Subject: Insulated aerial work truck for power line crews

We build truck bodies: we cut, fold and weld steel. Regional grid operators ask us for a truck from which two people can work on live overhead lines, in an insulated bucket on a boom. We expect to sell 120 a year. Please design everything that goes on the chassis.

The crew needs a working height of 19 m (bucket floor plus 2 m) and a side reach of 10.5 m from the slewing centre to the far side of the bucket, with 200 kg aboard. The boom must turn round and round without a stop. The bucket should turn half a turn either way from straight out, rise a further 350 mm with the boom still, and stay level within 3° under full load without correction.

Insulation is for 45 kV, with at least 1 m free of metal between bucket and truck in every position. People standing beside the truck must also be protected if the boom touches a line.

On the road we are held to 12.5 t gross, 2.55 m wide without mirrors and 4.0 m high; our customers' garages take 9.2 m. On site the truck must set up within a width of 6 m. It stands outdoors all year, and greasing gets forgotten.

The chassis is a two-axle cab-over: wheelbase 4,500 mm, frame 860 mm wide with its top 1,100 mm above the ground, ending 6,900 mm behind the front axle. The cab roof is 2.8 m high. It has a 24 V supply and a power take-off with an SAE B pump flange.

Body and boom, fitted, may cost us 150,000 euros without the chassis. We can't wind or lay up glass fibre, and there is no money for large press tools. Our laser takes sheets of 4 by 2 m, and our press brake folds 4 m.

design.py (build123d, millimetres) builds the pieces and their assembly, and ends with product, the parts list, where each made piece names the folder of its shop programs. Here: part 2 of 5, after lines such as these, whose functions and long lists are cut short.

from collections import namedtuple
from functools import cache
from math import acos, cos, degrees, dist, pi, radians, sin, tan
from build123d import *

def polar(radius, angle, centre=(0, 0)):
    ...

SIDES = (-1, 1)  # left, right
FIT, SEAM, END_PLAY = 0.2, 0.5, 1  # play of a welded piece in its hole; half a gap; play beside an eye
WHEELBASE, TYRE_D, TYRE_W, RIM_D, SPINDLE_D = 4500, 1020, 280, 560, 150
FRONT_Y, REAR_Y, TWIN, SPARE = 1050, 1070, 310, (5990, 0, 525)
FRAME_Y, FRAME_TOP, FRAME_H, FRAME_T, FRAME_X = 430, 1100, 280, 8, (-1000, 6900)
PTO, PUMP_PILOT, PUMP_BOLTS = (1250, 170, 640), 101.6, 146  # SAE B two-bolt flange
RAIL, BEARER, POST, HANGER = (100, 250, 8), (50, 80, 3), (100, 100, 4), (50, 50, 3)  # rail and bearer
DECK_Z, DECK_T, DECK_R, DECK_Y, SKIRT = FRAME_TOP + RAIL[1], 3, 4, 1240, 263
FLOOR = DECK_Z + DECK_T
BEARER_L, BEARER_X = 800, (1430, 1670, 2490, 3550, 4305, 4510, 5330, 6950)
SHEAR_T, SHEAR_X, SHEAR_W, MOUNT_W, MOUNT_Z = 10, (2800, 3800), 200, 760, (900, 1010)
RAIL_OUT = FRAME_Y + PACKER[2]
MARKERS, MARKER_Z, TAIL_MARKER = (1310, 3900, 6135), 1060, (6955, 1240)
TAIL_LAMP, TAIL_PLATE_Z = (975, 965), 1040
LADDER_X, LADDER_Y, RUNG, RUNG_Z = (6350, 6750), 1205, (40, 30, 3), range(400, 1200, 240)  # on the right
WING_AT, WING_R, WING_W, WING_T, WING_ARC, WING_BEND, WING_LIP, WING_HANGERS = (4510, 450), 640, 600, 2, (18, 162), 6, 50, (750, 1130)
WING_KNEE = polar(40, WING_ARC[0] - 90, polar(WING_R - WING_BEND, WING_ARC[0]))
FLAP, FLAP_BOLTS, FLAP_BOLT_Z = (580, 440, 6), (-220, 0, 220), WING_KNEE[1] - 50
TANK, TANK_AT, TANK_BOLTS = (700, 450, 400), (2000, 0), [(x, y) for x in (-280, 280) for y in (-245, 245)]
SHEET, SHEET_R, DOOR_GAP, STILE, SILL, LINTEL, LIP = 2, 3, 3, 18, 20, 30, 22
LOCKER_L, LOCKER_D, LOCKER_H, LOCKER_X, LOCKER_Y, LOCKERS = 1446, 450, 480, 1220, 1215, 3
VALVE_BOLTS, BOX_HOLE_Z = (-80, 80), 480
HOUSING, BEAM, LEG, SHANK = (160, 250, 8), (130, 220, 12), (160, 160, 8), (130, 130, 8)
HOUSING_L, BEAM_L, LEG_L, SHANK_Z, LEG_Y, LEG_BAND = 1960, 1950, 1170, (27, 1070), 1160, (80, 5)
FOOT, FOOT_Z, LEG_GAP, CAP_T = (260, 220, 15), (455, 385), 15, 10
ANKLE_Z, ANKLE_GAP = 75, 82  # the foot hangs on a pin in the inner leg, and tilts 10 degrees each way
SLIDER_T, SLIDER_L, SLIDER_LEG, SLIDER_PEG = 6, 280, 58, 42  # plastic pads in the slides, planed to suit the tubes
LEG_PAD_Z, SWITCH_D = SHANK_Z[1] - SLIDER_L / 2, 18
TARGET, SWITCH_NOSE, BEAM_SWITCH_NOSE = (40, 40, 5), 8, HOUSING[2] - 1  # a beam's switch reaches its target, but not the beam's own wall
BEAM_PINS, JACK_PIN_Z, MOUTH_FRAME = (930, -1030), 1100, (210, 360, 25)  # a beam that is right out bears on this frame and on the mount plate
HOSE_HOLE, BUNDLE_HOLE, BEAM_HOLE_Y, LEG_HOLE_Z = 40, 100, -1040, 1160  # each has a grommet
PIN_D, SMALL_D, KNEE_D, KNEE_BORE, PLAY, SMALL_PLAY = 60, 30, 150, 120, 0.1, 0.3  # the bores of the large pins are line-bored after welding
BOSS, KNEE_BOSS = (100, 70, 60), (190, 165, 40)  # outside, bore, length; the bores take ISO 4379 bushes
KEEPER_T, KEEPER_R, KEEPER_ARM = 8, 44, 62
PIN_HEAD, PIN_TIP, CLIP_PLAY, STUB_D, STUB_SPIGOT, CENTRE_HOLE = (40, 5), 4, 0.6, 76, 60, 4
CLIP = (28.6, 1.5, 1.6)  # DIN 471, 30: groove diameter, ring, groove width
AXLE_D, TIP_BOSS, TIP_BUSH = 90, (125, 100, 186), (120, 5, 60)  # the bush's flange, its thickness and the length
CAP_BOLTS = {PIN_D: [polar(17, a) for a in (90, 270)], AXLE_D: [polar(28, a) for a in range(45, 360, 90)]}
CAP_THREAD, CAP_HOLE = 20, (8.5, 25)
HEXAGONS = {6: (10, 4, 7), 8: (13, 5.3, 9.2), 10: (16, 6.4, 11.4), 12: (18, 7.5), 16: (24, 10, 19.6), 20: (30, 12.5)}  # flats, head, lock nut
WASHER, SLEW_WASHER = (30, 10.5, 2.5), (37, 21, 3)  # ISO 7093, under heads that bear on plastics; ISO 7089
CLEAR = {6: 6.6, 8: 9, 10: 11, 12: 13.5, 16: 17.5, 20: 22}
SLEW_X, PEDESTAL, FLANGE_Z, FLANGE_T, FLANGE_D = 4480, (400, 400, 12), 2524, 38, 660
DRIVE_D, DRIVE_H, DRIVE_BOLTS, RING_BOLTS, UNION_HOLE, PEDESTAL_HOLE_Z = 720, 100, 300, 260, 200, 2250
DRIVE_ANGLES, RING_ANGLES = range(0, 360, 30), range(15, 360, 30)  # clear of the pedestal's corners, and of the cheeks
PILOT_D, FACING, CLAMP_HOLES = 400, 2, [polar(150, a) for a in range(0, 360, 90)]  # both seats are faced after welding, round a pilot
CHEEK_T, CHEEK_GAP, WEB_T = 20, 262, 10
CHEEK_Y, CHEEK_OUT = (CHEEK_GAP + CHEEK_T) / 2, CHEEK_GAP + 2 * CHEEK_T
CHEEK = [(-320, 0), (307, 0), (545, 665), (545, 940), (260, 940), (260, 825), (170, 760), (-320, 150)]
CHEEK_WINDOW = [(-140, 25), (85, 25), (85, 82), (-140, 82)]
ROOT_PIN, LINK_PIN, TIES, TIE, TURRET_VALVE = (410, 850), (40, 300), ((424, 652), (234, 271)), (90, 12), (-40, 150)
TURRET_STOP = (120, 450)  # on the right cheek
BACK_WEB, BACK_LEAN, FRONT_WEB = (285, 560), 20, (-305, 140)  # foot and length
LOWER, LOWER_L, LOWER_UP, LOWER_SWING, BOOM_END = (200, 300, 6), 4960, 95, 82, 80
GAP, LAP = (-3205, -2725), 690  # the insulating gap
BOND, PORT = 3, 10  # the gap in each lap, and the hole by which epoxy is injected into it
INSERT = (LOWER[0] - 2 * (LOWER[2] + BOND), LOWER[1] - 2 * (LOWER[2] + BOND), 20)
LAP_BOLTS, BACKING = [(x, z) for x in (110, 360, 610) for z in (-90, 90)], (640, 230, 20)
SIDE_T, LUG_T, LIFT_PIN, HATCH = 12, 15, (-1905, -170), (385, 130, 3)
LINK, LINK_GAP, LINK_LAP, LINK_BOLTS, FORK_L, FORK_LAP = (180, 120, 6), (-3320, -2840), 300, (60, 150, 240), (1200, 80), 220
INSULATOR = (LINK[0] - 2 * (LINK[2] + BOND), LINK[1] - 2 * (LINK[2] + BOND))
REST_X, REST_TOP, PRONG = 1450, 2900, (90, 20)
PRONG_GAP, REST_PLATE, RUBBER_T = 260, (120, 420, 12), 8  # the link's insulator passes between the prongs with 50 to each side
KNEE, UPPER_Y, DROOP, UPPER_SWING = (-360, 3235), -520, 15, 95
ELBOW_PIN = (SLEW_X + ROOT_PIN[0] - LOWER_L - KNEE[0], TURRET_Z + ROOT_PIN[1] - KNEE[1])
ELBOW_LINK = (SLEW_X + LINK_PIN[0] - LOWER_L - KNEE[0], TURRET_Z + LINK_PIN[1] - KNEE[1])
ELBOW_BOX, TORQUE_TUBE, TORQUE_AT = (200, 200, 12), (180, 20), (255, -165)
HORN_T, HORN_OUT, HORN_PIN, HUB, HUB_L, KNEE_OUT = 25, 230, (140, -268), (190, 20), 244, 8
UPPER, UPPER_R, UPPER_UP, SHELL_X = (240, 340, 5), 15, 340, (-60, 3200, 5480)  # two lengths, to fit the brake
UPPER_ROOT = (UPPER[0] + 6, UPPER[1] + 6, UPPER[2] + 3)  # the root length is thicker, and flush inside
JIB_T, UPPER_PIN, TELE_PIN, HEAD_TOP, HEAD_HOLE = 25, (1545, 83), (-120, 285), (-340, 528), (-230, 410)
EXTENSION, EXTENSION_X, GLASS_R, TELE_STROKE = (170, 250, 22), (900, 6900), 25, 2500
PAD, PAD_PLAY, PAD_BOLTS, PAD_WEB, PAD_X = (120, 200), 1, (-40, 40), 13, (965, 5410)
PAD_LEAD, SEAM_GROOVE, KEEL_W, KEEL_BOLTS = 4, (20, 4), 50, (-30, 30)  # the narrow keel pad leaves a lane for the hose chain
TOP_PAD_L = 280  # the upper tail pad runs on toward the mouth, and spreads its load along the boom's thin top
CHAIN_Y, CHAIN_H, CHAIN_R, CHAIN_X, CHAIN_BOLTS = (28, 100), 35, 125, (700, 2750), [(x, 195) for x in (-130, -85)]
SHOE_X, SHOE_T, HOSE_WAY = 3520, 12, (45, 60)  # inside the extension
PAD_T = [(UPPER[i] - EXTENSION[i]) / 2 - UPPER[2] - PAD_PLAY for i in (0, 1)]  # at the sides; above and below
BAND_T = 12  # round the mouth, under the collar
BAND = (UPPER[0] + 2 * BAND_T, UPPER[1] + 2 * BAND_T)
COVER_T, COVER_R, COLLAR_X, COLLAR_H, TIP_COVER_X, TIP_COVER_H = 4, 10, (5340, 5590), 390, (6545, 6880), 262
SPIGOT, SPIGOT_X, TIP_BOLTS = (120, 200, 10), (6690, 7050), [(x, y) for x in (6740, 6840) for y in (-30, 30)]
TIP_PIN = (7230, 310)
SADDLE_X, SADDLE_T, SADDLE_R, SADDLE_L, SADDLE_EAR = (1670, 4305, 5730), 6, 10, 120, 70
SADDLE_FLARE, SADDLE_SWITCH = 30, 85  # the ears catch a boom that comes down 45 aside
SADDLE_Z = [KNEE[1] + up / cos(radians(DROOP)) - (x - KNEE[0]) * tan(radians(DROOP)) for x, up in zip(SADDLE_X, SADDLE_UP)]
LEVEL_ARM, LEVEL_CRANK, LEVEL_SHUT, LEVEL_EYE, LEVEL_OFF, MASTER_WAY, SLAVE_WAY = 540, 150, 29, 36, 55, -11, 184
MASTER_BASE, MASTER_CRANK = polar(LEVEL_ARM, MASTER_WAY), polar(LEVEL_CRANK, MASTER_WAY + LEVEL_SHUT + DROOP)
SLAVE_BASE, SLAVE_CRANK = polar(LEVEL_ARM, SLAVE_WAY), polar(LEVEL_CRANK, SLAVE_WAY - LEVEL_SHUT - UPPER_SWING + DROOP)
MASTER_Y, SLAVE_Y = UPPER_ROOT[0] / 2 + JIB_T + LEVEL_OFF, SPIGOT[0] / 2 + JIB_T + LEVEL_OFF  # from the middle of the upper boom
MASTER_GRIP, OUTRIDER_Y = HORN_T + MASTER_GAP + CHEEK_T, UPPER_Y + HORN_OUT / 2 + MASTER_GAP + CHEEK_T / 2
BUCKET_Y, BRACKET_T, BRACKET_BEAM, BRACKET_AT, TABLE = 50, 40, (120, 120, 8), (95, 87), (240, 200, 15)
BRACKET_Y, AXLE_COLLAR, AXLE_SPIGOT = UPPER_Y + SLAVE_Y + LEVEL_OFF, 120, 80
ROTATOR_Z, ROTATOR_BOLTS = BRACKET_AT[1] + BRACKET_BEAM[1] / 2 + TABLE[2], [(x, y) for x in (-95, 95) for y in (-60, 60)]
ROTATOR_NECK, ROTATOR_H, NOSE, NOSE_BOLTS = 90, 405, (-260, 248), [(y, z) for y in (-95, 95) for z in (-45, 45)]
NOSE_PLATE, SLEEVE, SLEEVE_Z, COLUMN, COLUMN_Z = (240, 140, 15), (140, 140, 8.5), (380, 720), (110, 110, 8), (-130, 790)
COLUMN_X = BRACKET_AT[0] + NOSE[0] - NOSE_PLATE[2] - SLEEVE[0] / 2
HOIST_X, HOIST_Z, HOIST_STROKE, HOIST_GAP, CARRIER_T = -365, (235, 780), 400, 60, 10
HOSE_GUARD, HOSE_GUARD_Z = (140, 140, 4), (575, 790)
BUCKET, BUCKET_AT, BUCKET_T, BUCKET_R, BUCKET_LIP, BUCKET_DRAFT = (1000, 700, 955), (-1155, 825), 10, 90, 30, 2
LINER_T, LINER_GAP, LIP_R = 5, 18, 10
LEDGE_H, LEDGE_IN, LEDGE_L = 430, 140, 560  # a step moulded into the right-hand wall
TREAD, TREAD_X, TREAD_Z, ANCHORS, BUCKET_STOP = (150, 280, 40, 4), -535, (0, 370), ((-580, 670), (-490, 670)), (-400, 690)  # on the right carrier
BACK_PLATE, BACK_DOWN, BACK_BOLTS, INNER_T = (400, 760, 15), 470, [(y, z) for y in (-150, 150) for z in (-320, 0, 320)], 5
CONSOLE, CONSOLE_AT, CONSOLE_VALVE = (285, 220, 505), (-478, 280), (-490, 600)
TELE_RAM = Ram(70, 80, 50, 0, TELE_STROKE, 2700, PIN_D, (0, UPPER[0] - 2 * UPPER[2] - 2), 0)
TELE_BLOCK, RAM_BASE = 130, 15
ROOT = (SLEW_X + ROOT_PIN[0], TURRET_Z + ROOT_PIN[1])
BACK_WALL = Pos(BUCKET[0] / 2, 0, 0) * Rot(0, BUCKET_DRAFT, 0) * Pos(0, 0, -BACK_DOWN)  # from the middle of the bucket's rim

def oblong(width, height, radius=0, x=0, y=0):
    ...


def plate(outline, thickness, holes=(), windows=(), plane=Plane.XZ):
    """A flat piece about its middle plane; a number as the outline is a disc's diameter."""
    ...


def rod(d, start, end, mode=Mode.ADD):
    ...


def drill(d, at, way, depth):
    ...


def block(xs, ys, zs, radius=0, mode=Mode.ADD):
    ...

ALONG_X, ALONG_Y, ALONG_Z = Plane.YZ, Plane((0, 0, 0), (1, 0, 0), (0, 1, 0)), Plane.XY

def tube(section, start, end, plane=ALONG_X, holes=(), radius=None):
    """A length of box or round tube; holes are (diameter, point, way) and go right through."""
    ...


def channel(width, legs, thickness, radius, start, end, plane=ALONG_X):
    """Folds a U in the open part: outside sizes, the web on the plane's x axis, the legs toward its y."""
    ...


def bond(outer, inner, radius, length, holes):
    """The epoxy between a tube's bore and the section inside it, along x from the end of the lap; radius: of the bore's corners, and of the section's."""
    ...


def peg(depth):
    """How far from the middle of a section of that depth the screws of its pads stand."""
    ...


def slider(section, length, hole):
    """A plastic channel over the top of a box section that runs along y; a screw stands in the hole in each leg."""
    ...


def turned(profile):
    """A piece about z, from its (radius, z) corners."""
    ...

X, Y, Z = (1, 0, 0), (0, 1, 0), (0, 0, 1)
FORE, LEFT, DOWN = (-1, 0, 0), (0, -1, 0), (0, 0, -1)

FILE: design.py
def make_bearing_plate():
    return plate(oblong(BEAM[0] - 5 * BEAM[2], SLIDER_L - 10, 10), SLIDER_T, plane=Plane.XY)


def make_switch_target():
    return plate(oblong(*TARGET[:2], 5), TARGET[2], plane=Plane.YZ)


def make_leg():
    """z from the sole of the foot."""
    with BuildPart() as part:
        add(tube(LEG, FOOT[2] + LEG_GAP, FOOT[2] + LEG_GAP + LEG_L, ALONG_Z, [(SMALL_D, (0, 0, JACK_PIN_Z), Y)]))
        drill(HOSE_HOLE, (0, LEG[1] / 2, LEG_HOLE_Z), LEFT, LEG[2])
    return part.part


def make_leg_cap():
    return plate(oblong(LEG[0] - 6, LEG[1] - 6, 14), CAP_T, [(0, 0, 10)], plane=Plane.XY)


def make_leg_band():
    """Half of the band round the leg's mouth."""
    height, t = LEG_BAND
    with BuildPart() as part:
        channel(LEG[0] + 2 * t, LEG[1] / 2 + t - SEAM, t, 2 * LEG[2], 0, height, Plane((0, -LEG[1] / 2 - t, 0)))
    return part.part


def make_inner_leg():
    return tube(SHANK, *SHANK_Z, ALONG_Z, [(SMALL_D, (0, 0, ANKLE_Z), Y), *[(8, (s * peg(SHANK[0]), 0, LEG_PAD_Z), Y) for s in SIDES]])


def make_leg_pad():
    return slider(SHANK, SLIDER_L, 14.5)


def make_foot():
    return plate(oblong(*FOOT[:2], 20), FOOT[2], plane=Plane.XY.offset(FOOT[2] / 2))


def make_foot_lug():
    return plate([(-42, FOOT[2]), (42, FOOT[2]), (0, ANKLE_Z, 33)], LUG_T, [(0, ANKLE_Z, SMALL_D + FIT)])


# ---------------------------------------------------------------- Boom rests

def rest_post(index):
    with BuildPart() as part:
        add(tube(POST, 0, SADDLE_Z[index] - FLOOR + 50, ALONG_Z))
        split(bisect_by=Plane((0, 0, SADDLE_Z[index] - FLOOR), z_dir=(sin(radians(DROOP)), 0, cos(radians(DROOP)))), keep=Keep.BOTTOM)
    return part.part


def make_front_post():
    return rest_post(0)


def make_middle_post():
    return rest_post(1)


def make_rear_post():
    return rest_post(2)


def trough(width, radius, thickness, switch=0):
    """A saddle or its lining, with flared ears, for a boom of that width; radius: inside the bends. z from the saddle's underside."""
    out = radius + thickness
    centres = [(s * (width / 2 + 5), SADDLE_R + RUBBER_T + SADDLE_T) for s in SIDES]
    (a, b), (c, d) = [[polar(SADDLE_EAR, 90 - s * SADDLE_FLARE, polar(r, s * (90 - SADDLE_FLARE) - 90, centre)) for r in (radius, out)] for s, centre in zip(SIDES, centres)]
    with BuildPart() as part:
        add(plate([b, (*centres[0], out), (*centres[1], out), d, c, (*centres[1], -radius), (*centres[0], -radius), a], SADDLE_L, plane=Plane.YZ))
        if switch:
            drill(switch, (0, SADDLE_SWITCH, 0), Z, RUBBER_T + SADDLE_T)
    return part.part


def make_boom_saddle():
    return trough(UPPER_ROOT[0], SADDLE_R + RUBBER_T, SADDLE_T, SWITCH_D)


def make_boom_lining():
    return trough(UPPER_ROOT[0], SADDLE_R, RUBBER_T, SWITCH_D + 6)


def make_extension_saddle():
    return trough(EXTENSION[0], SADDLE_R + RUBBER_T, SADDLE_T)


def make_extension_lining():
    return trough(EXTENSION[0], SADDLE_R, RUBBER_T)


def make_rest_column():
    return tube(POST, 0, REST_TOP - FLOOR, ALONG_Z)


def make_rest_cap():
    return plate(oblong(POST[0] + 20, PRONG_GAP + 2 * PRONG[1] + 30, 10), PRONG[1], plane=Plane.XY)


def make_rest_prong():
    height = ROOT[1] + LOWER_UP - LOWER[1] / 2 - REST_PLATE[2] - RUBBER_T - REST_TOP - PRONG[1]
    return plate(oblong(PRONG[0], height, y=height / 2), PRONG[1])


def make_rest_plate():
    """Under the lower boom; it lands on the prongs."""
    return plate(oblong(*REST_PLATE[:2], 15), REST_PLATE[2], plane=Plane.XY)


def make_rest_pad():
    return plate(oblong(*REST_PLATE[:2], 15), RUBBER_T, plane=Plane.XY)


# ---------------------------------------------------------------- Pedestal and turret

def make_pedestal():
    with BuildPart() as part:
        add(tube(PEDESTAL, 0, FLANGE_Z - FRAME_TOP, ALONG_Z))
        drill(HOSE_HOLE, (0, PEDESTAL[1] / 2, PEDESTAL_HOLE_Z - FRAME_TOP), LEFT, PEDESTAL[2])  # for the slewing motor's hoses
    return part.part


def seat(outline, bolts, faced):
    """A plate of the slewing drive, from its welded side along z; before it is faced, it is as thick as its pilot."""
    with BuildPart() as part:
        add(extrude(outline, FLANGE_T + FACING * (not faced)))
        rod(PILOT_D, (0, 0, 0), (0, 0, FLANGE_T + FACING))
        for d, places in (UNION_HOLE, [(0, 0)]), (CLEAR[20], bolts), (CLEAR[6], CLAMP_HOLES):
            for at in places:
                drill(d, (*at, 0), Z, FLANGE_T + FACING)
    return part.part


def make_pedestal_flange(faced=True):
    return seat(Circle(FLANGE_D / 2), [polar(DRIVE_BOLTS, a) for a in DRIVE_ANGLES], faced)


def make_turret_base(faced=True):
    return seat(Circle(RING_BOLTS + 45) + RectangleRounded(660, CHEEK_OUT + 40, 20), [polar(RING_BOLTS, a) for a in RING_ANGLES], faced)


KEEPER_WAY = dict(root=60, link=-100, elbow=-90, elbow_link=70, lift=0, fold=0, horn=120, tele=-90, master=150)  # where each keeper's screw lies


def pinned(at, name=None):
    """The hole for a main pin, and the tapped one for its keeper."""
    return [(*at, PIN_D)] + ([(*polar(KEEPER_ARM, KEEPER_WAY[name], at), 10)] if name else [])


def clamped(*places):
    """Holes by which a plate is clamped for boring"""
    return [(*at, CLEAR[6]) for at in places]


def turret_cheek(holes):
    return plate(CHEEK, CHEEK_T, [*holes, *[(*at, TIE[0] + FIT) for at in TIES]], [CHEEK_WINDOW])


def make_left_cheek():
    return turret_cheek(pinned(ROOT_PIN, "root") + pinned(LINK_PIN, "link"))


def make_right_cheek():
    return turret_cheek(pinned(ROOT_PIN) + pinned(LINK_PIN) + [(TURRET_VALVE[0] + x, TURRET_VALVE[1], CLEAR[8]) for x in VALVE_BOLTS] + [(*TURRET_STOP, 10)])


def make_tie_tube():
    return tube(TIE, -CHEEK_OUT / 2 - 8, CHEEK_OUT / 2 + 8, ALONG_Y)


def make_back_web():
    return plate(oblong(CHEEK_GAP, BACK_WEB[1], y=BACK_WEB[1] / 2), WEB_T, windows=[oblong(140, 120, 40, y=150)], plane=Plane.YZ)


def make_front_web():
    return plate(oblong(CHEEK_GAP, FRONT_WEB[1], y=FRONT_WEB[1] / 2), WEB_T, plane=Plane.YZ)


# ---------------------------------------------------------------- Lower boom and link

INSERT_BOLTS = [(GAP[0] - x, z) for x, z in LAP_BOLTS] + [(GAP[1] + x, z) for x, z in LAP_BOLTS]
INSULATOR_BOLTS = [LINK_GAP[0] - x for x in LINK_BOLTS] + [LINK_GAP[1] + x for x in LINK_BOLTS]
HATCH_X = (GAP[0] - HATCH[0], GAP[1] + HATCH[0])
LOWER_HOLES = [(CLEAR[16], (x, 0, z), Y) for x, z in INSERT_BOLTS] + [(PORT, (x, 0, 0), Y) for x in HATCH_X]
LINK_HOLES = [(CLEAR[16], (x, 0, 0), Z) for x in INSULATOR_BOLTS] + [(PORT, (x, 0, 0), Y) for x in (LINK_GAP[0] - LINK_LAP / 3, LINK_GAP[1] + LINK_LAP / 3)]


def make_root_tube():
    return tube(LOWER, GAP[1], -BOOM_END, holes=LOWER_HOLES)


def make_tip_tube():
    return tube(LOWER, BOOM_END - LOWER_L, GAP[0], holes=LOWER_HOLES)


def make_boom_insert():
    return tube(INSERT, GAP[0] - LAP, GAP[1] + LAP, holes=[(CLEAR[16], (x, 0, z), Y) for x, z in INSERT_BOLTS], radius=GLASS_R)


def make_insert_bond():
    return bond(LOWER, INSERT, (LOWER[2], GLASS_R), LAP, [(CLEAR[16], (x, 0, z), Y) for x, z in LAP_BOLTS])


def make_backing_plate():
    middle = LAP_BOLTS[2][0]
    return plate(oblong(*BACKING[:2], 10), BACKING[2], [(x - middle, z, 16) for x, z in LAP_BOLTS])


def make_boom_eye():
    top = LOWER_UP + LOWER[1] / 2
    return plate([(-330, -35), (0, 0, 72), (45, 110), (45, top + 5), (-215, top + 5), (-215, 150), (-330, 90)], SIDE_T, [(0, 0, BOSS[0] + FIT)])


def make_lift_lug():
    plugs = [(-15, 340, 55), (-15, 205, 55), (210, 280, 55)]  # for plug welds
    return plate([(0, 0, 82), (300, -70, -185), (420, 125), (420, 190), (270, 395), (-130, 395), (-150, 125), (-265, 125), (-265, 105)], LUG_T,
                 pinned((0, 0), "lift") + plugs + clamped((100, 280)))


def make_hatch():
    """Stuck over an injection port."""
    return plate(*HATCH[1:])


def make_rear_link_tube():
    return tube(LINK, LINK_GAP[1], -FORK_L[0], holes=LINK_HOLES)


def make_front_link_tube():
    return tube(LINK, FORK_L[1] - LOWER_L, LINK_GAP[0], holes=LINK_HOLES)

def make_link_insulator():
    with BuildPart() as part:
        with BuildSketch(ALONG_X.offset(LINK_GAP[0] - LINK_LAP)):
            RectangleRounded(*INSULATOR, 10)
        extrude(amount=LINK_GAP[1] - LINK_GAP[0] + 2 * LINK_LAP)
        for x in INSULATOR_BOLTS:
            drill(CLEAR[16], (x, 0, LINK[1] / 2), DOWN, LINK[1])
    return part.part


def make_link_bond():
    return bond(LINK, INSULATOR, (LINK[2], 10), LINK_LAP, [(CLEAR[16], (x, 0, 0), Z) for x in LINK_BOLTS])


def fork(length):
    end = -length - FORK_LAP
    return plate([(0, 0, 72), (end + 20, 22, 20), (end + 20, -22, 20)], SIDE_T, [(0, 0, BOSS[0] + FIT)])


def make_long_fork():
    """The lift cylinder swings between a pair of these."""
    return fork(FORK_L[0])


def make_short_fork():
    return fork(FORK_L[1])


# ---------------------------------------------------------------- Elbow

def make_elbow_cheek():
    outline = [(*ELBOW_LINK, 70), (*TORQUE_AT, 120), (*ELBOW_PIN, 105), (-75, 90, 45)]
    return plate(outline, CHEEK_T, [(0, 0, KNEE_D)] + pinned(ELBOW_PIN, "elbow") + pinned(ELBOW_LINK, "elbow_link"))


def make_elbow_box():
    return tube(ELBOW_BOX, -CHEEK_GAP / 2, CHEEK_GAP / 2, ALONG_Y)


def make_outrider():
    """With the cheeks it carries the knee pin and the torque tube; it also holds the master's pin"""
    corners = oblong(ELBOW_BOX[0] + 30, ELBOW_BOX[1] + 30, 30)
    holes = [(0, 0, KNEE_D), (*TORQUE_AT, TORQUE_TUBE[0] + FIT), *pinned(MASTER_BASE, "master"), *clamped((150, 20))]
    return plate([corners[0], (*TORQUE_AT, 120), (*MASTER_BASE, 62), *corners[2:]], CHEEK_T, holes)

def make_outrider_box():
    return tube(ELBOW_BOX, OUTRIDER_Y + CHEEK_T / 2, -CHEEK_OUT / 2, ALONG_Y)


def make_torque_tube():
    return tube(TORQUE_TUBE, UPPER_Y + HORN_OUT / 2, -CHEEK_OUT / 2, ALONG_Y)


def make_outer_horn():
    return plate([(0, 0, 125), (*HORN_PIN, 62)], HORN_T, [(0, 0, HUB[0] + FIT), *pinned(HORN_PIN, "horn"), *clamped((0, -150))])


def make_inner_horn():
    outline = [(0, 0, 125), (*HORN_PIN, 62), (*TORQUE_AT, 125), (*MASTER_BASE, 62)]
    return plate(outline, HORN_T, [(0, 0, HUB[0] + FIT), *pinned(HORN_PIN), *pinned(MASTER_BASE), *clamped((0, -150), (420, -100))])


def make_knee_hub():
    with BuildPart() as part:
        add(tube(HUB, -HUB_L / 2, HUB_L / 2, ALONG_Y))
        drill(CLEAR[12], (HUB[0] / 2, 0, 0), FORE, HUB[0] / 2)
    return part.part


# ---------------------------------------------------------------- Upper boom and extension

def shell(section, start, end):
    """The lower half of the box, about the boom's axis."""
    with BuildPart() as part:
        channel(section[0], section[1] / 2, section[2], UPPER_R, start, end, Plane.YZ.shift_origin((0, 0, -section[1] / 2)))
        if start < PAD_X[1] < end:
            drill(CLEAR[10], (PAD_X[1], -UPPER[0] / 2, PAD_BOLTS[0]), Y, UPPER[0])
            for y in PAD_BOLTS:
                drill(CLEAR[10], (PAD_X[1], y, 0), DOWN, UPPER[1])
    return part.part


def make_root_shell():
    return shell(UPPER_ROOT, *SHELL_X[:2])


def make_mouth_shell():
    return shell(UPPER, *SHELL_X[1:])


def band(width):
    return plate(oblong(SHELL_X[2] - COLLAR_X[0], width), BAND_T, [(0, y, CLEAR[10]) for y in PAD_BOLTS], plane=Plane.XY)


def make_flange_band():
    return band(BAND[0] - 4)


def make_web_band():
    return band(UPPER[1])


def head_plate(holes):
    outline = [(0, 0, 155), (*MASTER_CRANK, 58), (175, 190), (345, 190), (345, 210), (-110, HEAD_TOP[1]), HEAD_TOP, (-327, 380), (-215, 210)]
    return plate(outline, JIB_T, [(0, 0, KNEE_BOSS[0] + FIT), *holes])


def make_left_head_plate():
    return head_plate(pinned(TELE_PIN, "tele") + clamped((0, 300)))


def make_right_head_plate():
    return head_plate(pinned(TELE_PIN) + [(*MASTER_CRANK, STUB_SPIGOT + FIT), (*HEAD_HOLE, BUNDLE_HOLE), *[(*at, CLEAR[8]) for at in CHAIN_BOLTS]])


def make_head_cover():
    return plate(oblong(SHELL_X[0] - HEAD_TOP[0] - 10, UPPER_ROOT[0]), UPPER[2], plane=Plane.XY)


def make_fold_lug():
    return plate([(0, 0, 62), (75, -15, 20), (165, 140), (-120, 140), (-120, 105)], JIB_T, pinned((0, 0), "fold") + clamped((-60, 110)))


# The screws of the tail pads, on the top, bottom, left and right: (x, y) on each face, as it lies when turned up
TAIL_FACES = [(Rot(a, 0, 0), depth, bolts) for a, depth, bolts in (
    (0, EXTENSION[1], [(0, y) for y in PAD_BOLTS]), (180, EXTENSION[1], [(x, PAD_BOLTS[1]) for x in KEEL_BOLTS]),
    (90, EXTENSION[0], [(0, y) for y in PAD_BOLTS]), (270, EXTENSION[0], [(0, y) for y in PAD_BOLTS]))]
TAIL_SCREWS = [turn * Pos(x, y, depth / 2) for turn, depth, bolts in TAIL_FACES for x, y in bolts]  # about the middle of the pads
EXTENSION_BORE = (EXTENSION[0] - 2 * EXTENSION[2], EXTENSION[1] - 2 * EXTENSION[2])


def make_extension():
    holes = [(CLEAR[10], (x, y, 0), Z) for x, y in TIP_BOLTS] + [(PORT, ((SPIGOT_X[0] + EXTENSION_X[1]) / 2, 0, 0), Y)]
    with BuildPart() as part:
        add(tube(EXTENSION, *EXTENSION_X, holes=holes, radius=GLASS_R))
        with Locations(*[Pos(PAD_X[0], 0, 0) * p for p in TAIL_SCREWS]):
            Hole(CLEAR[10] / 2, EXTENSION[2] + 1)
    return part.part


def make_tip_bond():
    holes = [(CLEAR[10], (x - SPIGOT_X[0], y, 0), Z) for x, y in TIP_BOLTS]
    return bond(EXTENSION, SPIGOT, (GLASS_R - EXTENSION[2], 2 * SPIGOT[2]), EXTENSION_X[1] - SPIGOT_X[0], holes)


def make_barrel_shoe():
    """Carries the far end of the telescope's barrel in the extension."""
    holes = [(0, TELE_PIN[1] - UPPER_UP, TELE_RAM.tube - FIT / 2), (0, *HOSE_WAY)]
    return plate(oblong(*[size - 1 for size in EXTENSION_BORE], 14), SHOE_T, holes, plane=Plane.YZ)


def tail_pad(thickness, width=PAD[1], bolts=TAIL_FACES[0][2], grooved=False, length=PAD[0]):
    """Its ends are chamfered; the groove clears the root of the boom's long seam."""
    with BuildPart() as part:
        Box(length, width, thickness, align=(Align.CENTER, Align.CENTER, Align.MIN))
        chamfer(part.edges().filter_by(Axis.Y).group_by(Axis.Z)[-1], PAD_LEAD)
        if grooved:
            block((-PAD[0], PAD[0]), (-SEAM_GROOVE[0] / 2, SEAM_GROOVE[0] / 2), (thickness - SEAM_GROOVE[1], thickness), mode=Mode.SUBTRACT)
        with Locations(*[(x, y, thickness) for x, y in bolts]):
            CounterBoreHole(CLEAR[10] / 2, WASHER[0] / 2 + 1, thickness - PAD_WEB)
    return part.part


def make_thick_tail_pad():
    return tail_pad(PAD_T[1], bolts=[((PAD[0] - TOP_PAD_L) / 2, y) for y in PAD_BOLTS], length=TOP_PAD_L)


def make_keel_pad():
    return tail_pad(PAD_T[1], KEEL_W, [(x, 0) for x in KEEL_BOLTS])


def make_thin_tail_pad():
    return tail_pad(PAD_T[0], grooved=True)


def mouth_pad(thickness):
    return plate(oblong(*PAD), thickness, [(0, y, 10) for y in PAD_BOLTS], plane=Plane.XY.offset(thickness / 2))


def make_thick_mouth_pad():
    return mouth_pad(PAD_T[1])


def make_thin_mouth_pad():
    return mouth_pad(PAD_T[0])


def cover(height, half_width, xs, holes=()):
    """Half of a sleeve, for the left side of a box."""
    with BuildPart() as part:
        channel(height, half_width + COVER_T - SEAM, COVER_T, COVER_R, *xs, Plane((0, -half_width - COVER_T, 0), DOWN, X))
        for d, at, way in holes:
            drill(d, at, way, 2 * height)
    return part.part


def make_collar_half():
    return cover(COLLAR_H, BAND[0] / 2, COLLAR_X, [(CLEAR[10], (PAD_X[1], 0, z), LEFT) for z in PAD_BOLTS])


def make_tip_cover_half():
    return cover(TIP_COVER_H, EXTENSION[0] / 2, TIP_COVER_X, [(WASHER[0] + 4, (x, y, -TIP_COVER_H), Z) for x, y in TIP_BOLTS])


def make_tip_spigot():
    return tube(SPIGOT, *SPIGOT_X, holes=[(10, (x, y, 0), Z) for x, y in TIP_BOLTS])


def make_tip_cheek():
    start = EXTENSION_X[1] - TIP_PIN[0] + 2
    outline = [(start, -100), (-176, -78), (-160, -25), (0, 0, 82), (*SLAVE_CRANK, 56), (start, 155)]
    return plate(outline, JIB_T, [(0, 0, TIP_BOSS[0] + FIT), (*SLAVE_CRANK, STUB_D + FIT)])


# ---------------------------------------------------------------- Levelling bracket, lift and bucket

def make_bracket_plate():
    x, z = BRACKET_AT
    outline = [(*SLAVE_BASE, 66), (0, 0, 85), (x + 62, z - 62, 12), (x + 62, z + 62, 12), (x - 62, z + 62, 12)]
    return plate(outline, BRACKET_T, [(0, 0, AXLE_SPIGOT + 2), (*SLAVE_BASE, STUB_SPIGOT + 2)])


def make_bracket_beam():
    return tube(BRACKET_BEAM, BRACKET_Y + BRACKET_T - BUCKET_Y, TABLE[1] / 2, ALONG_Y)


def make_rotator_table():
    return plate(oblong(*TABLE[:2], 15), TABLE[2], [(x, y, CLEAR[12]) for x, y in ROTATOR_BOLTS], plane=Plane.XY)


def make_nose_plate():
    return plate(oblong(*NOSE_PLATE[:2], 12), NOSE_PLATE[2], [(y, z, CLEAR[12]) for y, z in NOSE_BOLTS], plane=Plane.YZ)


def make_lift_sleeve():
    return tube(SLEEVE, *SLEEVE_Z, ALONG_Z, [(8, (s * peg(COLUMN[0]), 0, sum(SLEEVE_Z) / 2), Y) for s in SIDES])


def make_column_pad():
    return slider(COLUMN, SLEEVE_Z[1] - SLEEVE_Z[0], 8.2)


def make_hose_guard():
    return tube(HOSE_GUARD, *HOSE_GUARD_Z, ALONG_Z)


def make_hoist_lug():
    x = COLUMN_X - SLEEVE[0] / 2
    return plate([(HOIST_X, HOIST_Z[0], 32), (x, SLEEVE_Z[0]), (x, SLEEVE_Z[0] + 140), (HOIST_X - 32, SLEEVE_Z[0])], CARRIER_T, [(HOIST_X, HOIST_Z[0], SMALL_D)])


def make_lift_column():
    return tube(COLUMN, *COLUMN_Z, ALONG_Z)


def make_carrier():
    wall = [(Pos(BUCKET_AT[0], 0, BUCKET_AT[1]) * BACK_WALL * Pos(BACK_PLATE[2], 0, z)).position for z in (BACK_PLATE[1] / 2 - 20, 20 - BACK_PLATE[1] / 2)]
    low, front, back = COLUMN_Z[0] + 5, COLUMN_X - SLEEVE[0] / 2 - 5, COLUMN_X + COLUMN[0] / 2 - 20
    outline = [*[(p.X, p.Z) for p in wall], (front - 200, low), (back, low), (back, low + 95), (front, low + 95), (HOIST_X, HOIST_Z[1], front - HOIST_X)]
    holes = [(HOIST_X, HOIST_Z[1], SMALL_D), (*BUCKET_STOP, 10), *[(CONSOLE_VALVE[0] + x, CONSOLE_VALVE[1], CLEAR[8]) for x in VALVE_BOLTS]]
    return plate(outline, CARRIER_T, holes, [oblong(170, 230, 60, x=-510, y=180)])


def make_bucket_step():
    width, length, legs, t = TREAD
    with BuildPart() as part:
        channel(width, legs, t, t, 0, length, ALONG_Y)
    return part.part


def make_harness_anchor():
    return plate([(0, -45), (42, 0, 30), (0, 45)], CARRIER_T, [(42, 0, 32)], plane=Plane.YZ)


def make_back_plate():
    return plate(oblong(*BACK_PLATE[:2], 30), BACK_PLATE[2], [(y, z, 12) for y, z in BACK_BOLTS], [oblong(70, 560, 30)], Plane.YZ)


def make_inner_plate():
    return plate(oblong(*BACK_PLATE[:2], 30), INNER_T, [(y, z, CLEAR[12]) for y, z in BACK_BOLTS], [oblong(200, 560, 30)], Plane.YZ)


def make_console():
    with BuildPart() as part:
        channel(*CONSOLE[:2], SHEET, SHEET_R, 0, CONSOLE[2], Plane.XY)
    return part.part


BUCKET_TUB = (0, BUCKET[2], -BUCKET_T)
LINER_TUB = (BUCKET_T + LINER_GAP, BUCKET[2] - BUCKET_T, 1)


def tub(inset, depth, shelf, blend=LIP_R):
    """The solid inside the bucket's outer wall by inset, from depth up to the shelf of the lip, over which it spreads."""
    inset_there = inset - shelf * tan(radians(BUCKET_DRAFT))
    with BuildPart() as ledge:
        with BuildSketch(Plane((0, BUCKET[1] / 2, LEDGE_H - depth))):
            RectangleRounded(LEDGE_L + 2 * inset, 2 * (LEDGE_IN + inset), 25 + inset)
        extrude(amount=-depth, taper=-BUCKET_DRAFT)
        fillet(ledge.faces().sort_by(Axis.Z)[-1].edges(), 15 + inset)
    with BuildPart() as part:
        with BuildSketch(Plane.XY.offset(shelf)):
            RectangleRounded(BUCKET[0] - 2 * inset_there, BUCKET[1] - 2 * inset_there, BUCKET_R - inset_there)
        extrude(amount=-depth - shelf, taper=BUCKET_DRAFT)
        fillet(part.faces().sort_by(Axis.Z)[0].edges(), 50 - inset)
        add(ledge.part, mode=Mode.SUBTRACT)
        fillet(part.edges(Select.NEW), 45 - inset)
        with BuildSketch(Plane.XY.offset(shelf)):
            RectangleRounded(BUCKET[0] + 2 * BUCKET_LIP, BUCKET[1] + 2 * BUCKET_LIP, BUCKET_R + BUCKET_LIP)
        extrude(amount=2 * BUCKET_LIP, taper=BUCKET_DRAFT)
        fillet(part.faces().filter_by(Axis.Z).sort_by(Axis.Z)[-2].inner_wires()[0].edges(), blend)
    return part.part


def hollow_tub(inset, depth, shelf, wall):
    with BuildPart() as part:
        add(tub(inset, depth, shelf))
        add(tub(inset + wall, depth - wall, shelf + wall, LIP_R + wall), mode=Mode.SUBTRACT)
    return part.part


def make_bucket():
    with BuildPart() as part:
        add(hollow_tub(*BUCKET_TUB, BUCKET_T))
        for y, z in BACK_BOLTS:
            drill(CLEAR[12], tuple((BACK_WALL * Pos(1, y, z)).position), (Rot(0, BUCKET_DRAFT, 0) * Pos(*FORE)).position, 2 * BUCKET_T)
    return part.part


def make_liner():
    return hollow_tub(*LINER_TUB, LINER_T)


# ---------------------------------------------------------------- Turned pieces, along z

def ring(outside, bore, length, edge=1):
    a, b = bore / 2, outside / 2
    return turned([(a + edge, 0), (b - edge, 0), (b, edge), (b, length - edge), (b - edge, length), (a + edge, length), (a, length - edge), (a, edge)])


def make_boss():
    return ring(*BOSS)


def make_bush():
    return ring(BOSS[1], PIN_D, BOSS[2])


def make_tip_boss():
    """Runs through both cheeks of the tip."""
    return ring(*TIP_BOSS)


def make_tip_bush():
    """Its flange lies on z = 0; the chamfer clears the axle's fillet."""
    (flange, t, length), a, b = TIP_BUSH, AXLE_D / 2, TIP_BOSS[1] / 2
    return turned([(a, t - length), (b, t - length), (b, 0), (flange / 2, 0), (flange / 2, t), (a + 4, t), (a, t - 4)])


def make_knee_boss():
    return ring(*KNEE_BOSS)


def make_knee_bush():
    return ring(KNEE_BOSS[1], KNEE_D, KNEE_BOSS[2])


def centred(z):
    """The corners of the centre hole in a shaft's end."""
    return [(CENTRE_HOLE * tan(radians(30)), z), (0, z - CENTRE_HOLE)]


def main_pin(grip):
    r, end = (PIN_D - PLAY) / 2, grip + 4
    return turned([(0, -KEEPER_T - 3), (r - 2, -KEEPER_T - 3), (r, -KEEPER_T - 1), (r, end - 3), (r - 3, end), *centred(end)])


def make_cheek_pin():
    return main_pin(CHEEK_OUT)


def make_jib_pin():
    return main_pin(UPPER_ROOT[0] + 2 * JIB_T)


def make_rod_pin():
    return main_pin(HORN_OUT)


def make_master_pin():
    return main_pin(MASTER_GRIP - 5)  # it ends just inside the inner horn, which the fold cylinder passes


def make_keeper():
    return plate([(0, 0, KEEPER_R), (KEEPER_ARM, 0, 16)], KEEPER_T, [(0, 0, PIN_D - PLAY + FIT), (KEEPER_ARM, 0, CLEAR[10])])


def make_knee_pin(play=PLAY):
    """Runs through the hub, the outrider and both elbow cheeks, and so takes the upper boom's side loads past the horns."""
    d, ends = KNEE_D - play, (-UPPER_ROOT[0] / 2 - KNEE_BOSS[2] - KNEE_OUT, CHEEK_OUT / 2 - UPPER_Y + KNEE_OUT)
    with BuildPart() as part:
        add(tube((d, (d - KNEE_BORE) / 2), *ends, ALONG_Y))
        drill(12, (-KNEE_D / 2, 0, 0), X, KNEE_D / 2)  # a bolt holds it in the hub
    return part.part


def headed_pin(grip):
    """With a groove for a circlip."""
    (d, h), (groove, _, width), r, z = PIN_HEAD, CLIP, (SMALL_D - SMALL_PLAY) / 2, grip + CLIP_PLAY
    end = z + width + PIN_TIP
    return turned([(0, -h), (d / 2 - 1, -h), (d / 2, 1 - h), (d / 2, 0), (r, 0), (r, z), (groove / 2, z), (groove / 2, z + width), (r, z + width),
                   (r, end - 1), (r - 1, end), *centred(end)])


def make_leg_pin():
    return headed_pin(LEG[0])


def make_beam_pin():
    return headed_pin(BEAM[0])


def make_hoist_pin():
    return headed_pin(HOIST_GAP + 2 * CARRIER_T)

def stub(d, spigot_d, spigot, collar_d, collar, end):
    """A pin that is welded into a plate below z = 0, from both sides. A fillet leads from its collar to its journal, and a cap is bolted on its end."""
    r, journal = spigot_d / 2, (d - PLAY) / 2
    shoulder = [(r, 0), (collar_d / 2, 0)] if collar_d > spigot_d else []
    with BuildPart() as part:
        add(turned([(0, -spigot), (r - 1, -spigot), (r, 1 - spigot), *shoulder, (collar_d / 2, collar), (journal, collar), (journal, end - 1), (journal - 1, end), *centred(end)]))
        fillet(part.edges().filter_by(GeomType.CIRCLE).sort_by_distance((journal, 0, collar))[0], d / 20)
        for at in CAP_BOLTS[d]:
            drill(10, (*at, end), DOWN, CAP_THREAD)
            drill(CAP_HOLE[0], (*at, end), DOWN, CAP_HOLE[1])
    return part.part


STUB_COLLAR, STUB_END = LEVEL_OFF - LEVEL_EYE / 2 - END_PLAY, LEVEL_OFF + LEVEL_EYE / 2 + END_PLAY
AXLE_SHOULDER, AXLE_END = [SLAVE_Y + LEVEL_OFF + s * (TIP_BOSS[2] / 2 + TIP_BUSH[1] + SEAM) for s in SIDES]


def make_crank_stub():
    return stub(PIN_D, STUB_SPIGOT, JIB_T - 6, STUB_D, STUB_COLLAR, STUB_END)


def make_crank_pin():
    """Runs through both cheeks of the tip."""
    return stub(PIN_D, STUB_D, SPIGOT[0] + 2 * JIB_T + 6, STUB_D, STUB_COLLAR, STUB_END)


def make_tip_axle():
    return stub(AXLE_D, AXLE_SPIGOT, BRACKET_T - 10, AXLE_COLLAR, AXLE_SHOULDER, AXLE_END)


def cap(d, across):
    return plate(across, KEEPER_T, [(*at, CLEAR[10]) for at in CAP_BOLTS[d]], plane=Plane.XY.offset(KEEPER_T / 2))


def make_stub_cap():
    return cap(PIN_D, STUB_D)


def make_axle_cap():
    return cap(AXLE_D, TIP_BUSH[0])


# ---------------------------------------------------------------- Bought units and standard parts

def eye(ram, x, width):
    add(Pos(x, width / 2, 0) * Rot(90, 0, 0) * ring(ram.pin + 2 * ram.wall, ram.pin + 0.1, width, 2))
    rod(ram.pin + 0.1, (x, -width / 2, 0), (x, width / 2, 0), Mode.SUBTRACT)


def chamber(ram):
    """Where the piston starts, and its length."""
    return ram.pin / 2 + ram.wall + 4 + RAM_BASE, ram.bore / 2

def make_barrel(ram):
    """Along x from the base pin."""
    start, piston = chamber(ram)
    with BuildPart() as part:
        rod(ram.tube, (start - RAM_BASE, 0, 0), (ram.length, 0, 0))
        chamfer(part.edges().filter_by(GeomType.CIRCLE), 2)
        if ram.eyes[0]:
            rod(ram.rod * 0.9, (0, 0, 0), (start, 0, 0))
            eye(ram, 0, ram.eyes[0])
        else:  # the telescope's gland is a block that fills the tail of the extension
            with Locations((ram.length - TELE_BLOCK / 2, 0, UPPER_UP - TELE_PIN[1])):
                add(plate(oblong(*EXTENSION_BORE, 14), TELE_BLOCK, plane=Plane.YZ))
            drill(HOSE_WAY[1], (ram.length, 0, UPPER_UP - TELE_PIN[1] + HOSE_WAY[0]), FORE, TELE_BLOCK)
            for at, way in TELE_TAPS:
                drill(10, at, way, 20)
        if ram.valve:
            block((ram.valve - 60, ram.valve + 60), (-35, 35), (0, ram.tube / 2 + 35))
        if 0 < ram.valve < ram.length / 2:  # the pipe from the valve to the rod side
            z, end = ram.tube / 2 + 14, ram.length - 350
            rod(14, (ram.valve, 0, z), (end, 0, z))
            block((end - 15, end + 15), (-15, 15), (0, z + 12))
        drill(ram.bore, (start, 0, 0), X, piston + ram.stroke)
        drill(ram.rod + 0.1, (start, 0, 0), X, ram.length)
    return part.part


TELE_SEATS = [Pos(TELE_RAM.length - TELE_BLOCK / 2, 0, UPPER_UP - TELE_PIN[1]) * Rot(0, 0, 180) * p * Pos(0, 0, -EXTENSION[2]) for p in TAIL_SCREWS]
TELE_TAPS = [(tuple(p.position), tuple(-Plane(p).z_dir)) for p in TELE_SEATS]
TELE_BASE = PAD_X[0] - TELE_BLOCK / 2 + TELE_RAM.length
TELE_RAM = TELE_RAM._replace(closed=TELE_BASE - TELE_PIN[0])


def make_rod(ram):
    start, piston = chamber(ram)
    with BuildPart() as part:
        rod(ram.bore - 0.1, (start, 0, 0), (start + piston, 0, 0))
        rod(ram.rod, (start, 0, 0), (ram.closed - ram.pin / 2 - 2, 0, 0))
        eye(ram, ram.closed, ram.eyes[1])
    return part.part


def make_hose_chain():
    """On its tray, on the floor of the upper boom. Its upper end is clipped to the telescope's gland block and follows it; it is drawn only as stowed"""
    floor, (x, end), (near, far), side = UPPER_UP - UPPER[1] / 2 + UPPER[2], CHAIN_X, CHAIN_Y, UPPER_ROOT[0] / 2
    low, top = floor + SHEET, floor + SHEET + 2 * CHAIN_R
    loop = [(end, low), (end, low + CHAIN_H), (x, low + CHAIN_R, CHAIN_H - CHAIN_R), (x + 100, top - CHAIN_H), (x + 100, top), (x, low + CHAIN_R, CHAIN_R)]
    with BuildPart() as part:
        add(Pos(0, (near + far) / 2, 0) * plate(loop, far - near))
        block((x + 100, EXTENSION_X[0]), (40, 60), (top - 20, top))
        block((-150, end), (-10, far), (floor, low + 1))
        block((-150, -65), (far - 10, side), (floor, floor + 40))
        for bx, bz in CHAIN_BOLTS:
            drill(8, (bx, side, bz), LEFT, 16)
    return part.part


def make_slew_housing():
    r, pilot = DRIVE_D / 2, (PILOT_D + FIT) / 2
    with BuildPart() as part:
        add(turned([(0, -200), (60, -200), (60, 3), (pilot, 3), (pilot, 0), (r - 20, 0), (r, 20), (r, 80), (r - 10, 90), (295.1, 90), (295.1, 55.1), (305.1, 55.1), (305.1, 35), (0, 35)]))
        rod(105, (r + 5, -230, 42), (r + 5, 230, 42))  # worm
        rod(95, (r + 5, 230, 42), (r + 5, 420, 42))  # oil motor
        for a in DRIVE_ANGLES:
            drill(20, (*polar(DRIVE_BOLTS, a), 0), Z, 30)
    return part.part


def make_slew_ring():
    top, pilot = DRIVE_H, (PILOT_D + FIT) / 2
    with BuildPart() as part:
        add(turned([(0, 35.1), (305, 35.1), (305, 55), (295, 55), (295, top), (pilot, top), (pilot, top - 3), (55, top - 3), (55, top + 103), (0, top + 103)]))
        for a in RING_ANGLES:
            drill(20, (*polar(RING_BOLTS, a), DRIVE_H), DOWN, 30)
    return part.part


def make_rotator_base():
    top = ROTATOR_NECK
    with BuildPart() as part:
        add(Pos(0, 0, 12.5) * plate(oblong(*TABLE[:2], 15), 25, plane=Plane.XY))
        add(turned([(0, 20), (85, 20), (85, top), (45, top), (45, top + 150), (70, top + 150), (70, top + 190), (0, top + 190)]))
        for x, y in ROTATOR_BOLTS:
            drill(12, (x, y, 0), Z, 20)
    return part.part


def make_rotator_housing():
    low, (x, z), top = ROTATOR_NECK + 0.1, NOSE, ROTATOR_NECK
    with BuildPart() as part:
        add(plate([(x, z - 70), (-130, low), (120, low + 10, 10), (120, ROTATOR_H - 10, 10), (-100, ROTATOR_H - 20, 20), (x, z + 70)], NOSE_PLATE[0]))
        rod(130, (100, 0, 190), (280, 0, 190))  # oil motor
        fillet(part.faces().sort_by(Axis.X)[-1].edges(), 20)
        add(turned([(0, top), (45.1, top), (45.1, top + 149.9), (70.1, top + 149.9), (70.1, top + 190.1), (0, top + 190.1)]), mode=Mode.SUBTRACT)
        for y, dz in NOSE_BOLTS:
            drill(12, (x, y, z + dz), X, 25)
        drill(20, (0, 0, ROTATOR_H), DOWN, 35)
    return part.part


def make_sector_valve():
    """On the rotator's right side, worked by a cam that is geared to the worm"""
    with BuildPart() as part:
        block((-40, 60), (NOSE_PLATE[0] / 2, NOSE_PLATE[0] / 2 + 50), (160, 240), 5)
    return part.part


def make_lifting_eye():
    with BuildPart() as part:
        add(plate([(0, 80, 43), (0, 165, 43)], 22, windows=[[(0, 80, 21), (0, 165, 21)]]))
        fillet([e for f in part.faces().filter_by(Axis.Y) for e in f.edges()], 10)
        add(turned([(0, -30), (10, -30), (10, 0), (38, 0), (38, 30), (25, 55), (0, 55)]))
    return part.part


def mounted(width, depth, height):
    """The body of a unit whose back lies on y = 0, tapped for two bolts."""
    block((-width / 2, width / 2), (-depth, 0), (-height / 2, height / 2), 5)
    for x in VALVE_BOLTS:
        drill(8, (x, 0, 0), LEFT, 24)


def valve(levers, piloted=False):
    """The levers are drawn fixed, in neutral"""
    with BuildPart() as part:
        mounted(220, 80, 90)
        for x in [30 * (k - (levers - 1) / 2) for k in range(levers)]:
            rod(10, (x, -50, 40), (x, -50, 150))
            with Locations((x, -50, 155)):
                Sphere(13)
            if piloted:
                rod(26, (x, -50, -40), (x, -50, -75))
    return part.part


def make_valve_bank():
    return valve(4)  # the two beams and two jacks of one side


def make_turret_valve():
    return valve(5, piloted=True)  # slew, lift, fold, telescope, and the selector that hands them to the bucket


def make_bucket_valve():
    return valve(7)  # pilots for those four; rotator, bucket lift and trim


def make_control_box():
    with BuildPart() as part:
        mounted(240, 120, 140)
    return part.part


def make_interlock_valve():
    with BuildPart() as part:
        mounted(200, 120, 140)
        for x in (-50, 50):  # solenoids of the diverter and the dump valve
            rod(45, (x, -60, 60), (x, -60, 140))
    return part.part


def make_emergency_pump():
    with BuildPart() as part:
        mounted(200, 130, 140)
        rod(115, (-200, -70, 0), (-90, -70, 0))  # motor
    return part.part


def make_proximity_switch(nose=SWITCH_NOSE):
    """Its face looks down, that far under its lock nut."""
    with BuildPart() as part:
        with BuildSketch():
            RegularPolygon(12, 6, major_radius=False)
        extrude(amount=4)
        rod(SWITCH_D, (0, 0, -nose), (0, 0, 42))
    return part.part


def make_stop_button():
    return turned([(0, -8), (5, -8), (5, 0), (32, 0), (32, 40), (12, 44), (12, 56), (20, 58), (20, 68), (14, 73), (0, 74)])


def make_earthing_stud():
    """The 25 mm ball that the clamp of an IEC 61230 earthing lead takes."""
    with BuildPart() as part:
        add(turned([(0, 0), (20, 0), (20, 15), (7.5, 20), (7.5, 45), (0, 45)]))
        with Locations((0, 0, 45)):
            Sphere(12.5)
    return part.part


def make_pump():
    with BuildPart() as part:
        add(Pos(7, 0, 0) * plate([(0, -PUMP_BOLTS / 2, 15), (0, 0, 60), (0, PUMP_BOLTS / 2, 15), (0, 0, 60)], 14,
                                 [(0, s * PUMP_BOLTS / 2, CLEAR[12]) for s in SIDES], plane=Plane.YZ))
        rod(PUMP_PILOT - 0.1, (-9, 0, 0), (0, 0, 0))
        block((10, 150), (-55, 55), (-50, 50), 12)
    return part.part


def make_oil_tank():
    length, width, height = TANK
    with BuildPart() as part:
        block((-length / 2, length / 2), (-width / 2, width / 2), (0, height), 25)
        add(Pos(0, 0, 2.5) * plate(oblong(length - 70, width + 80, 10), 5, [(x, y, CLEAR[10]) for x, y in TANK_BOLTS], plane=Plane.XY))
        for x, d in ((-200, 110), (200, 70)):  # return filter, filler
            rod(d, (x, 0, height - 10), (x, 0, height + 45))
    return part.part


def lamp(width, height, depth):
    with BuildPart() as part:
        add(Pos(0, 0, depth / 2) * plate(oblong(width, height, 8), depth, plane=Plane.XY))
        fillet(part.faces().sort_by(Axis.Z)[-1].edges(), 4)
        rod(6, (0, 0, -14), (0, 0, 0))
    return part.part


def make_marker_lamp():
    return lamp(95, 48, 14)


def make_tail_lamp():
    return lamp(330, 110, 45)


def make_beacon():
    with BuildPart() as part:
        add(turned([(0, -10), (5, -10), (5, 0), (34, 0), (34, 12), (55, 20), (52, 100), (0, 100)]))
        fillet(part.faces().sort_by(Axis.Z)[-1].edges(), 18)
    return part.part


def make_plug(section):
    """Ribbed; it closes a box section that lies below z = 0."""
    width, height, wall = section
    with BuildPart() as part:
        with BuildSketch():
            RectangleRounded(width, height, 2 * wall)
        extrude(amount=4)
        with BuildSketch():
            RectangleRounded(width - 2 * wall, height - 2 * wall, wall + 1)
        extrude(amount=-20)
    return part.part


def make_grommet(d):
    """Its flange lies on z = 0."""
    return turned([(d / 2 - 3, -12), (d / 2, -12), (d / 2, 0), (d / 2 + 5, 0), (d / 2 + 5, 3), (d / 2 - 3, 3)])


def make_washer(d, bore, t):
    return plate(d, t, [(0, 0, bore)], plane=Plane.XY.offset(t / 2))


def make_bolt(d, length):
    with BuildPart() as part:
        with BuildSketch():
            RegularPolygon(HEXAGONS[d][0] / 2, 6, major_radius=False)
        extrude(amount=HEXAGONS[d][1])
        rod(d, (0, 0, -length), (0, 0, 0))
    return part.part


def make_nut(d):
    with BuildPart() as part:
        with BuildSketch():
            RegularPolygon(HEXAGONS[d][0] / 2, 6, major_radius=False)
            Circle(d / 2, mode=Mode.SUBTRACT)
        extrude(amount=HEXAGONS[d][2])
    return part.part


def socket_screw(profile, top, depth, key):
    with BuildPart() as part:
        add(turned(profile))
        with BuildSketch(Plane.XY.offset(top)):
            RegularPolygon(key / 2, 6, major_radius=False)
        extrude(amount=-depth, mode=Mode.SUBTRACT)
    return part.part


def make_pad_screw():
    return socket_screw([(0, -55), (5, -55), (5, 0), (8, 0), (8, 10), (0, 10)], 10, 5, 8)


def make_peg_screw():
    return socket_screw([(0, -12), (4, -12), (4, 0), (7, 0), (7, 1), (6, 2.4), (3.2, 4.4), (0, 4.4)], 4.4, 2.6, 5)


def make_circlip():
    d, (groove, thickness, _) = SMALL_D, CLIP
    with BuildPart() as part:
        with BuildSketch():
            Circle(groove / 2 + 2.5 + d / 20)
            Circle(groove / 2, mode=Mode.SUBTRACT)
            Rectangle(d / 7, d, align=(Align.CENTER, Align.MAX), mode=Mode.SUBTRACT)
        extrude(amount=thickness)
    return part.part


# ---------------------------------------------------------------- Assembly

def facing(at, way):
    return Plane(at, z_dir=way).location


def spot(place, at=(0, 0), y=0):
    """Where a point of a side view lies in the product."""
    return (place * Pos(at[0], y, at[1])).position


def aim(base, rod_pin, up=1):
    way = (rod_pin - base).normalized()
    return Plane(base, way, way.cross(Vector(Y)) * (up if way.X > 0 else -up)).location


if __name__ == "__main__":
    flip = {-1: Rot(0, 0, 0), 1: Rot(0, 0, 180)}  # turns a piece of the left side for the right
    wheels = [Pos(x, s * y, TYRE_D / 2) * Rot(-90 * s, 0, 0) for x, y in ((0, FRONT_Y), (WHEELBASE, REAR_Y)) for s in SIDES]
    spare = Pos(*SPARE) * Rot(180, 0, 0)
    rail_y, plate_y, bearer_z = RAIL_OUT - RAIL[0] / 2, RAIL_OUT + SHEAR_T / 2, DECK_Z - BEARER[1]
    bearers = [(x, s) for s in SIDES for x in BEARER_X] + [(x, 1) for x in LADDER_X]
    wings = [Pos(WING_AT[0], s * (DECK_Y - WING_W / 2), WING_AT[1]) for s in SIDES]
    flaps = [w * Pos(WING_KNEE[0] + WING_BEND + FLAP[2] / 2, 0, FLAP_BOLT_Z) for w in wings]
    markers = [Pos(x, s * DECK_Y, z) * Rot(-90 * s, 0, 0) for s in SIDES for x, z in [(x, MARKER_Z) for x in MARKERS] + [TAIL_MARKER]]
    tail_lamps = [Pos(BEARER_X[-1] + BEARER[0] / 2 + DECK_T, s * TAIL_LAMP[0], TAIL_LAMP[1]) for s in SIDES]
    rows = [Pos(LOCKER_X + LOCKERS * LOCKER_L / 2, s * LOCKER_Y, FLOOR) * flip[s] for s in SIDES]
    lockers = [row * Pos((k - 1) * LOCKER_L, 0, 0) for row in rows for k in range(LOCKERS)]
    wall_x = [(SHEET - LOCKERS * LOCKER_L) / 2, -LOCKER_L / 2, LOCKER_L / 2, (LOCKERS * LOCKER_L - SHEET) / 2]
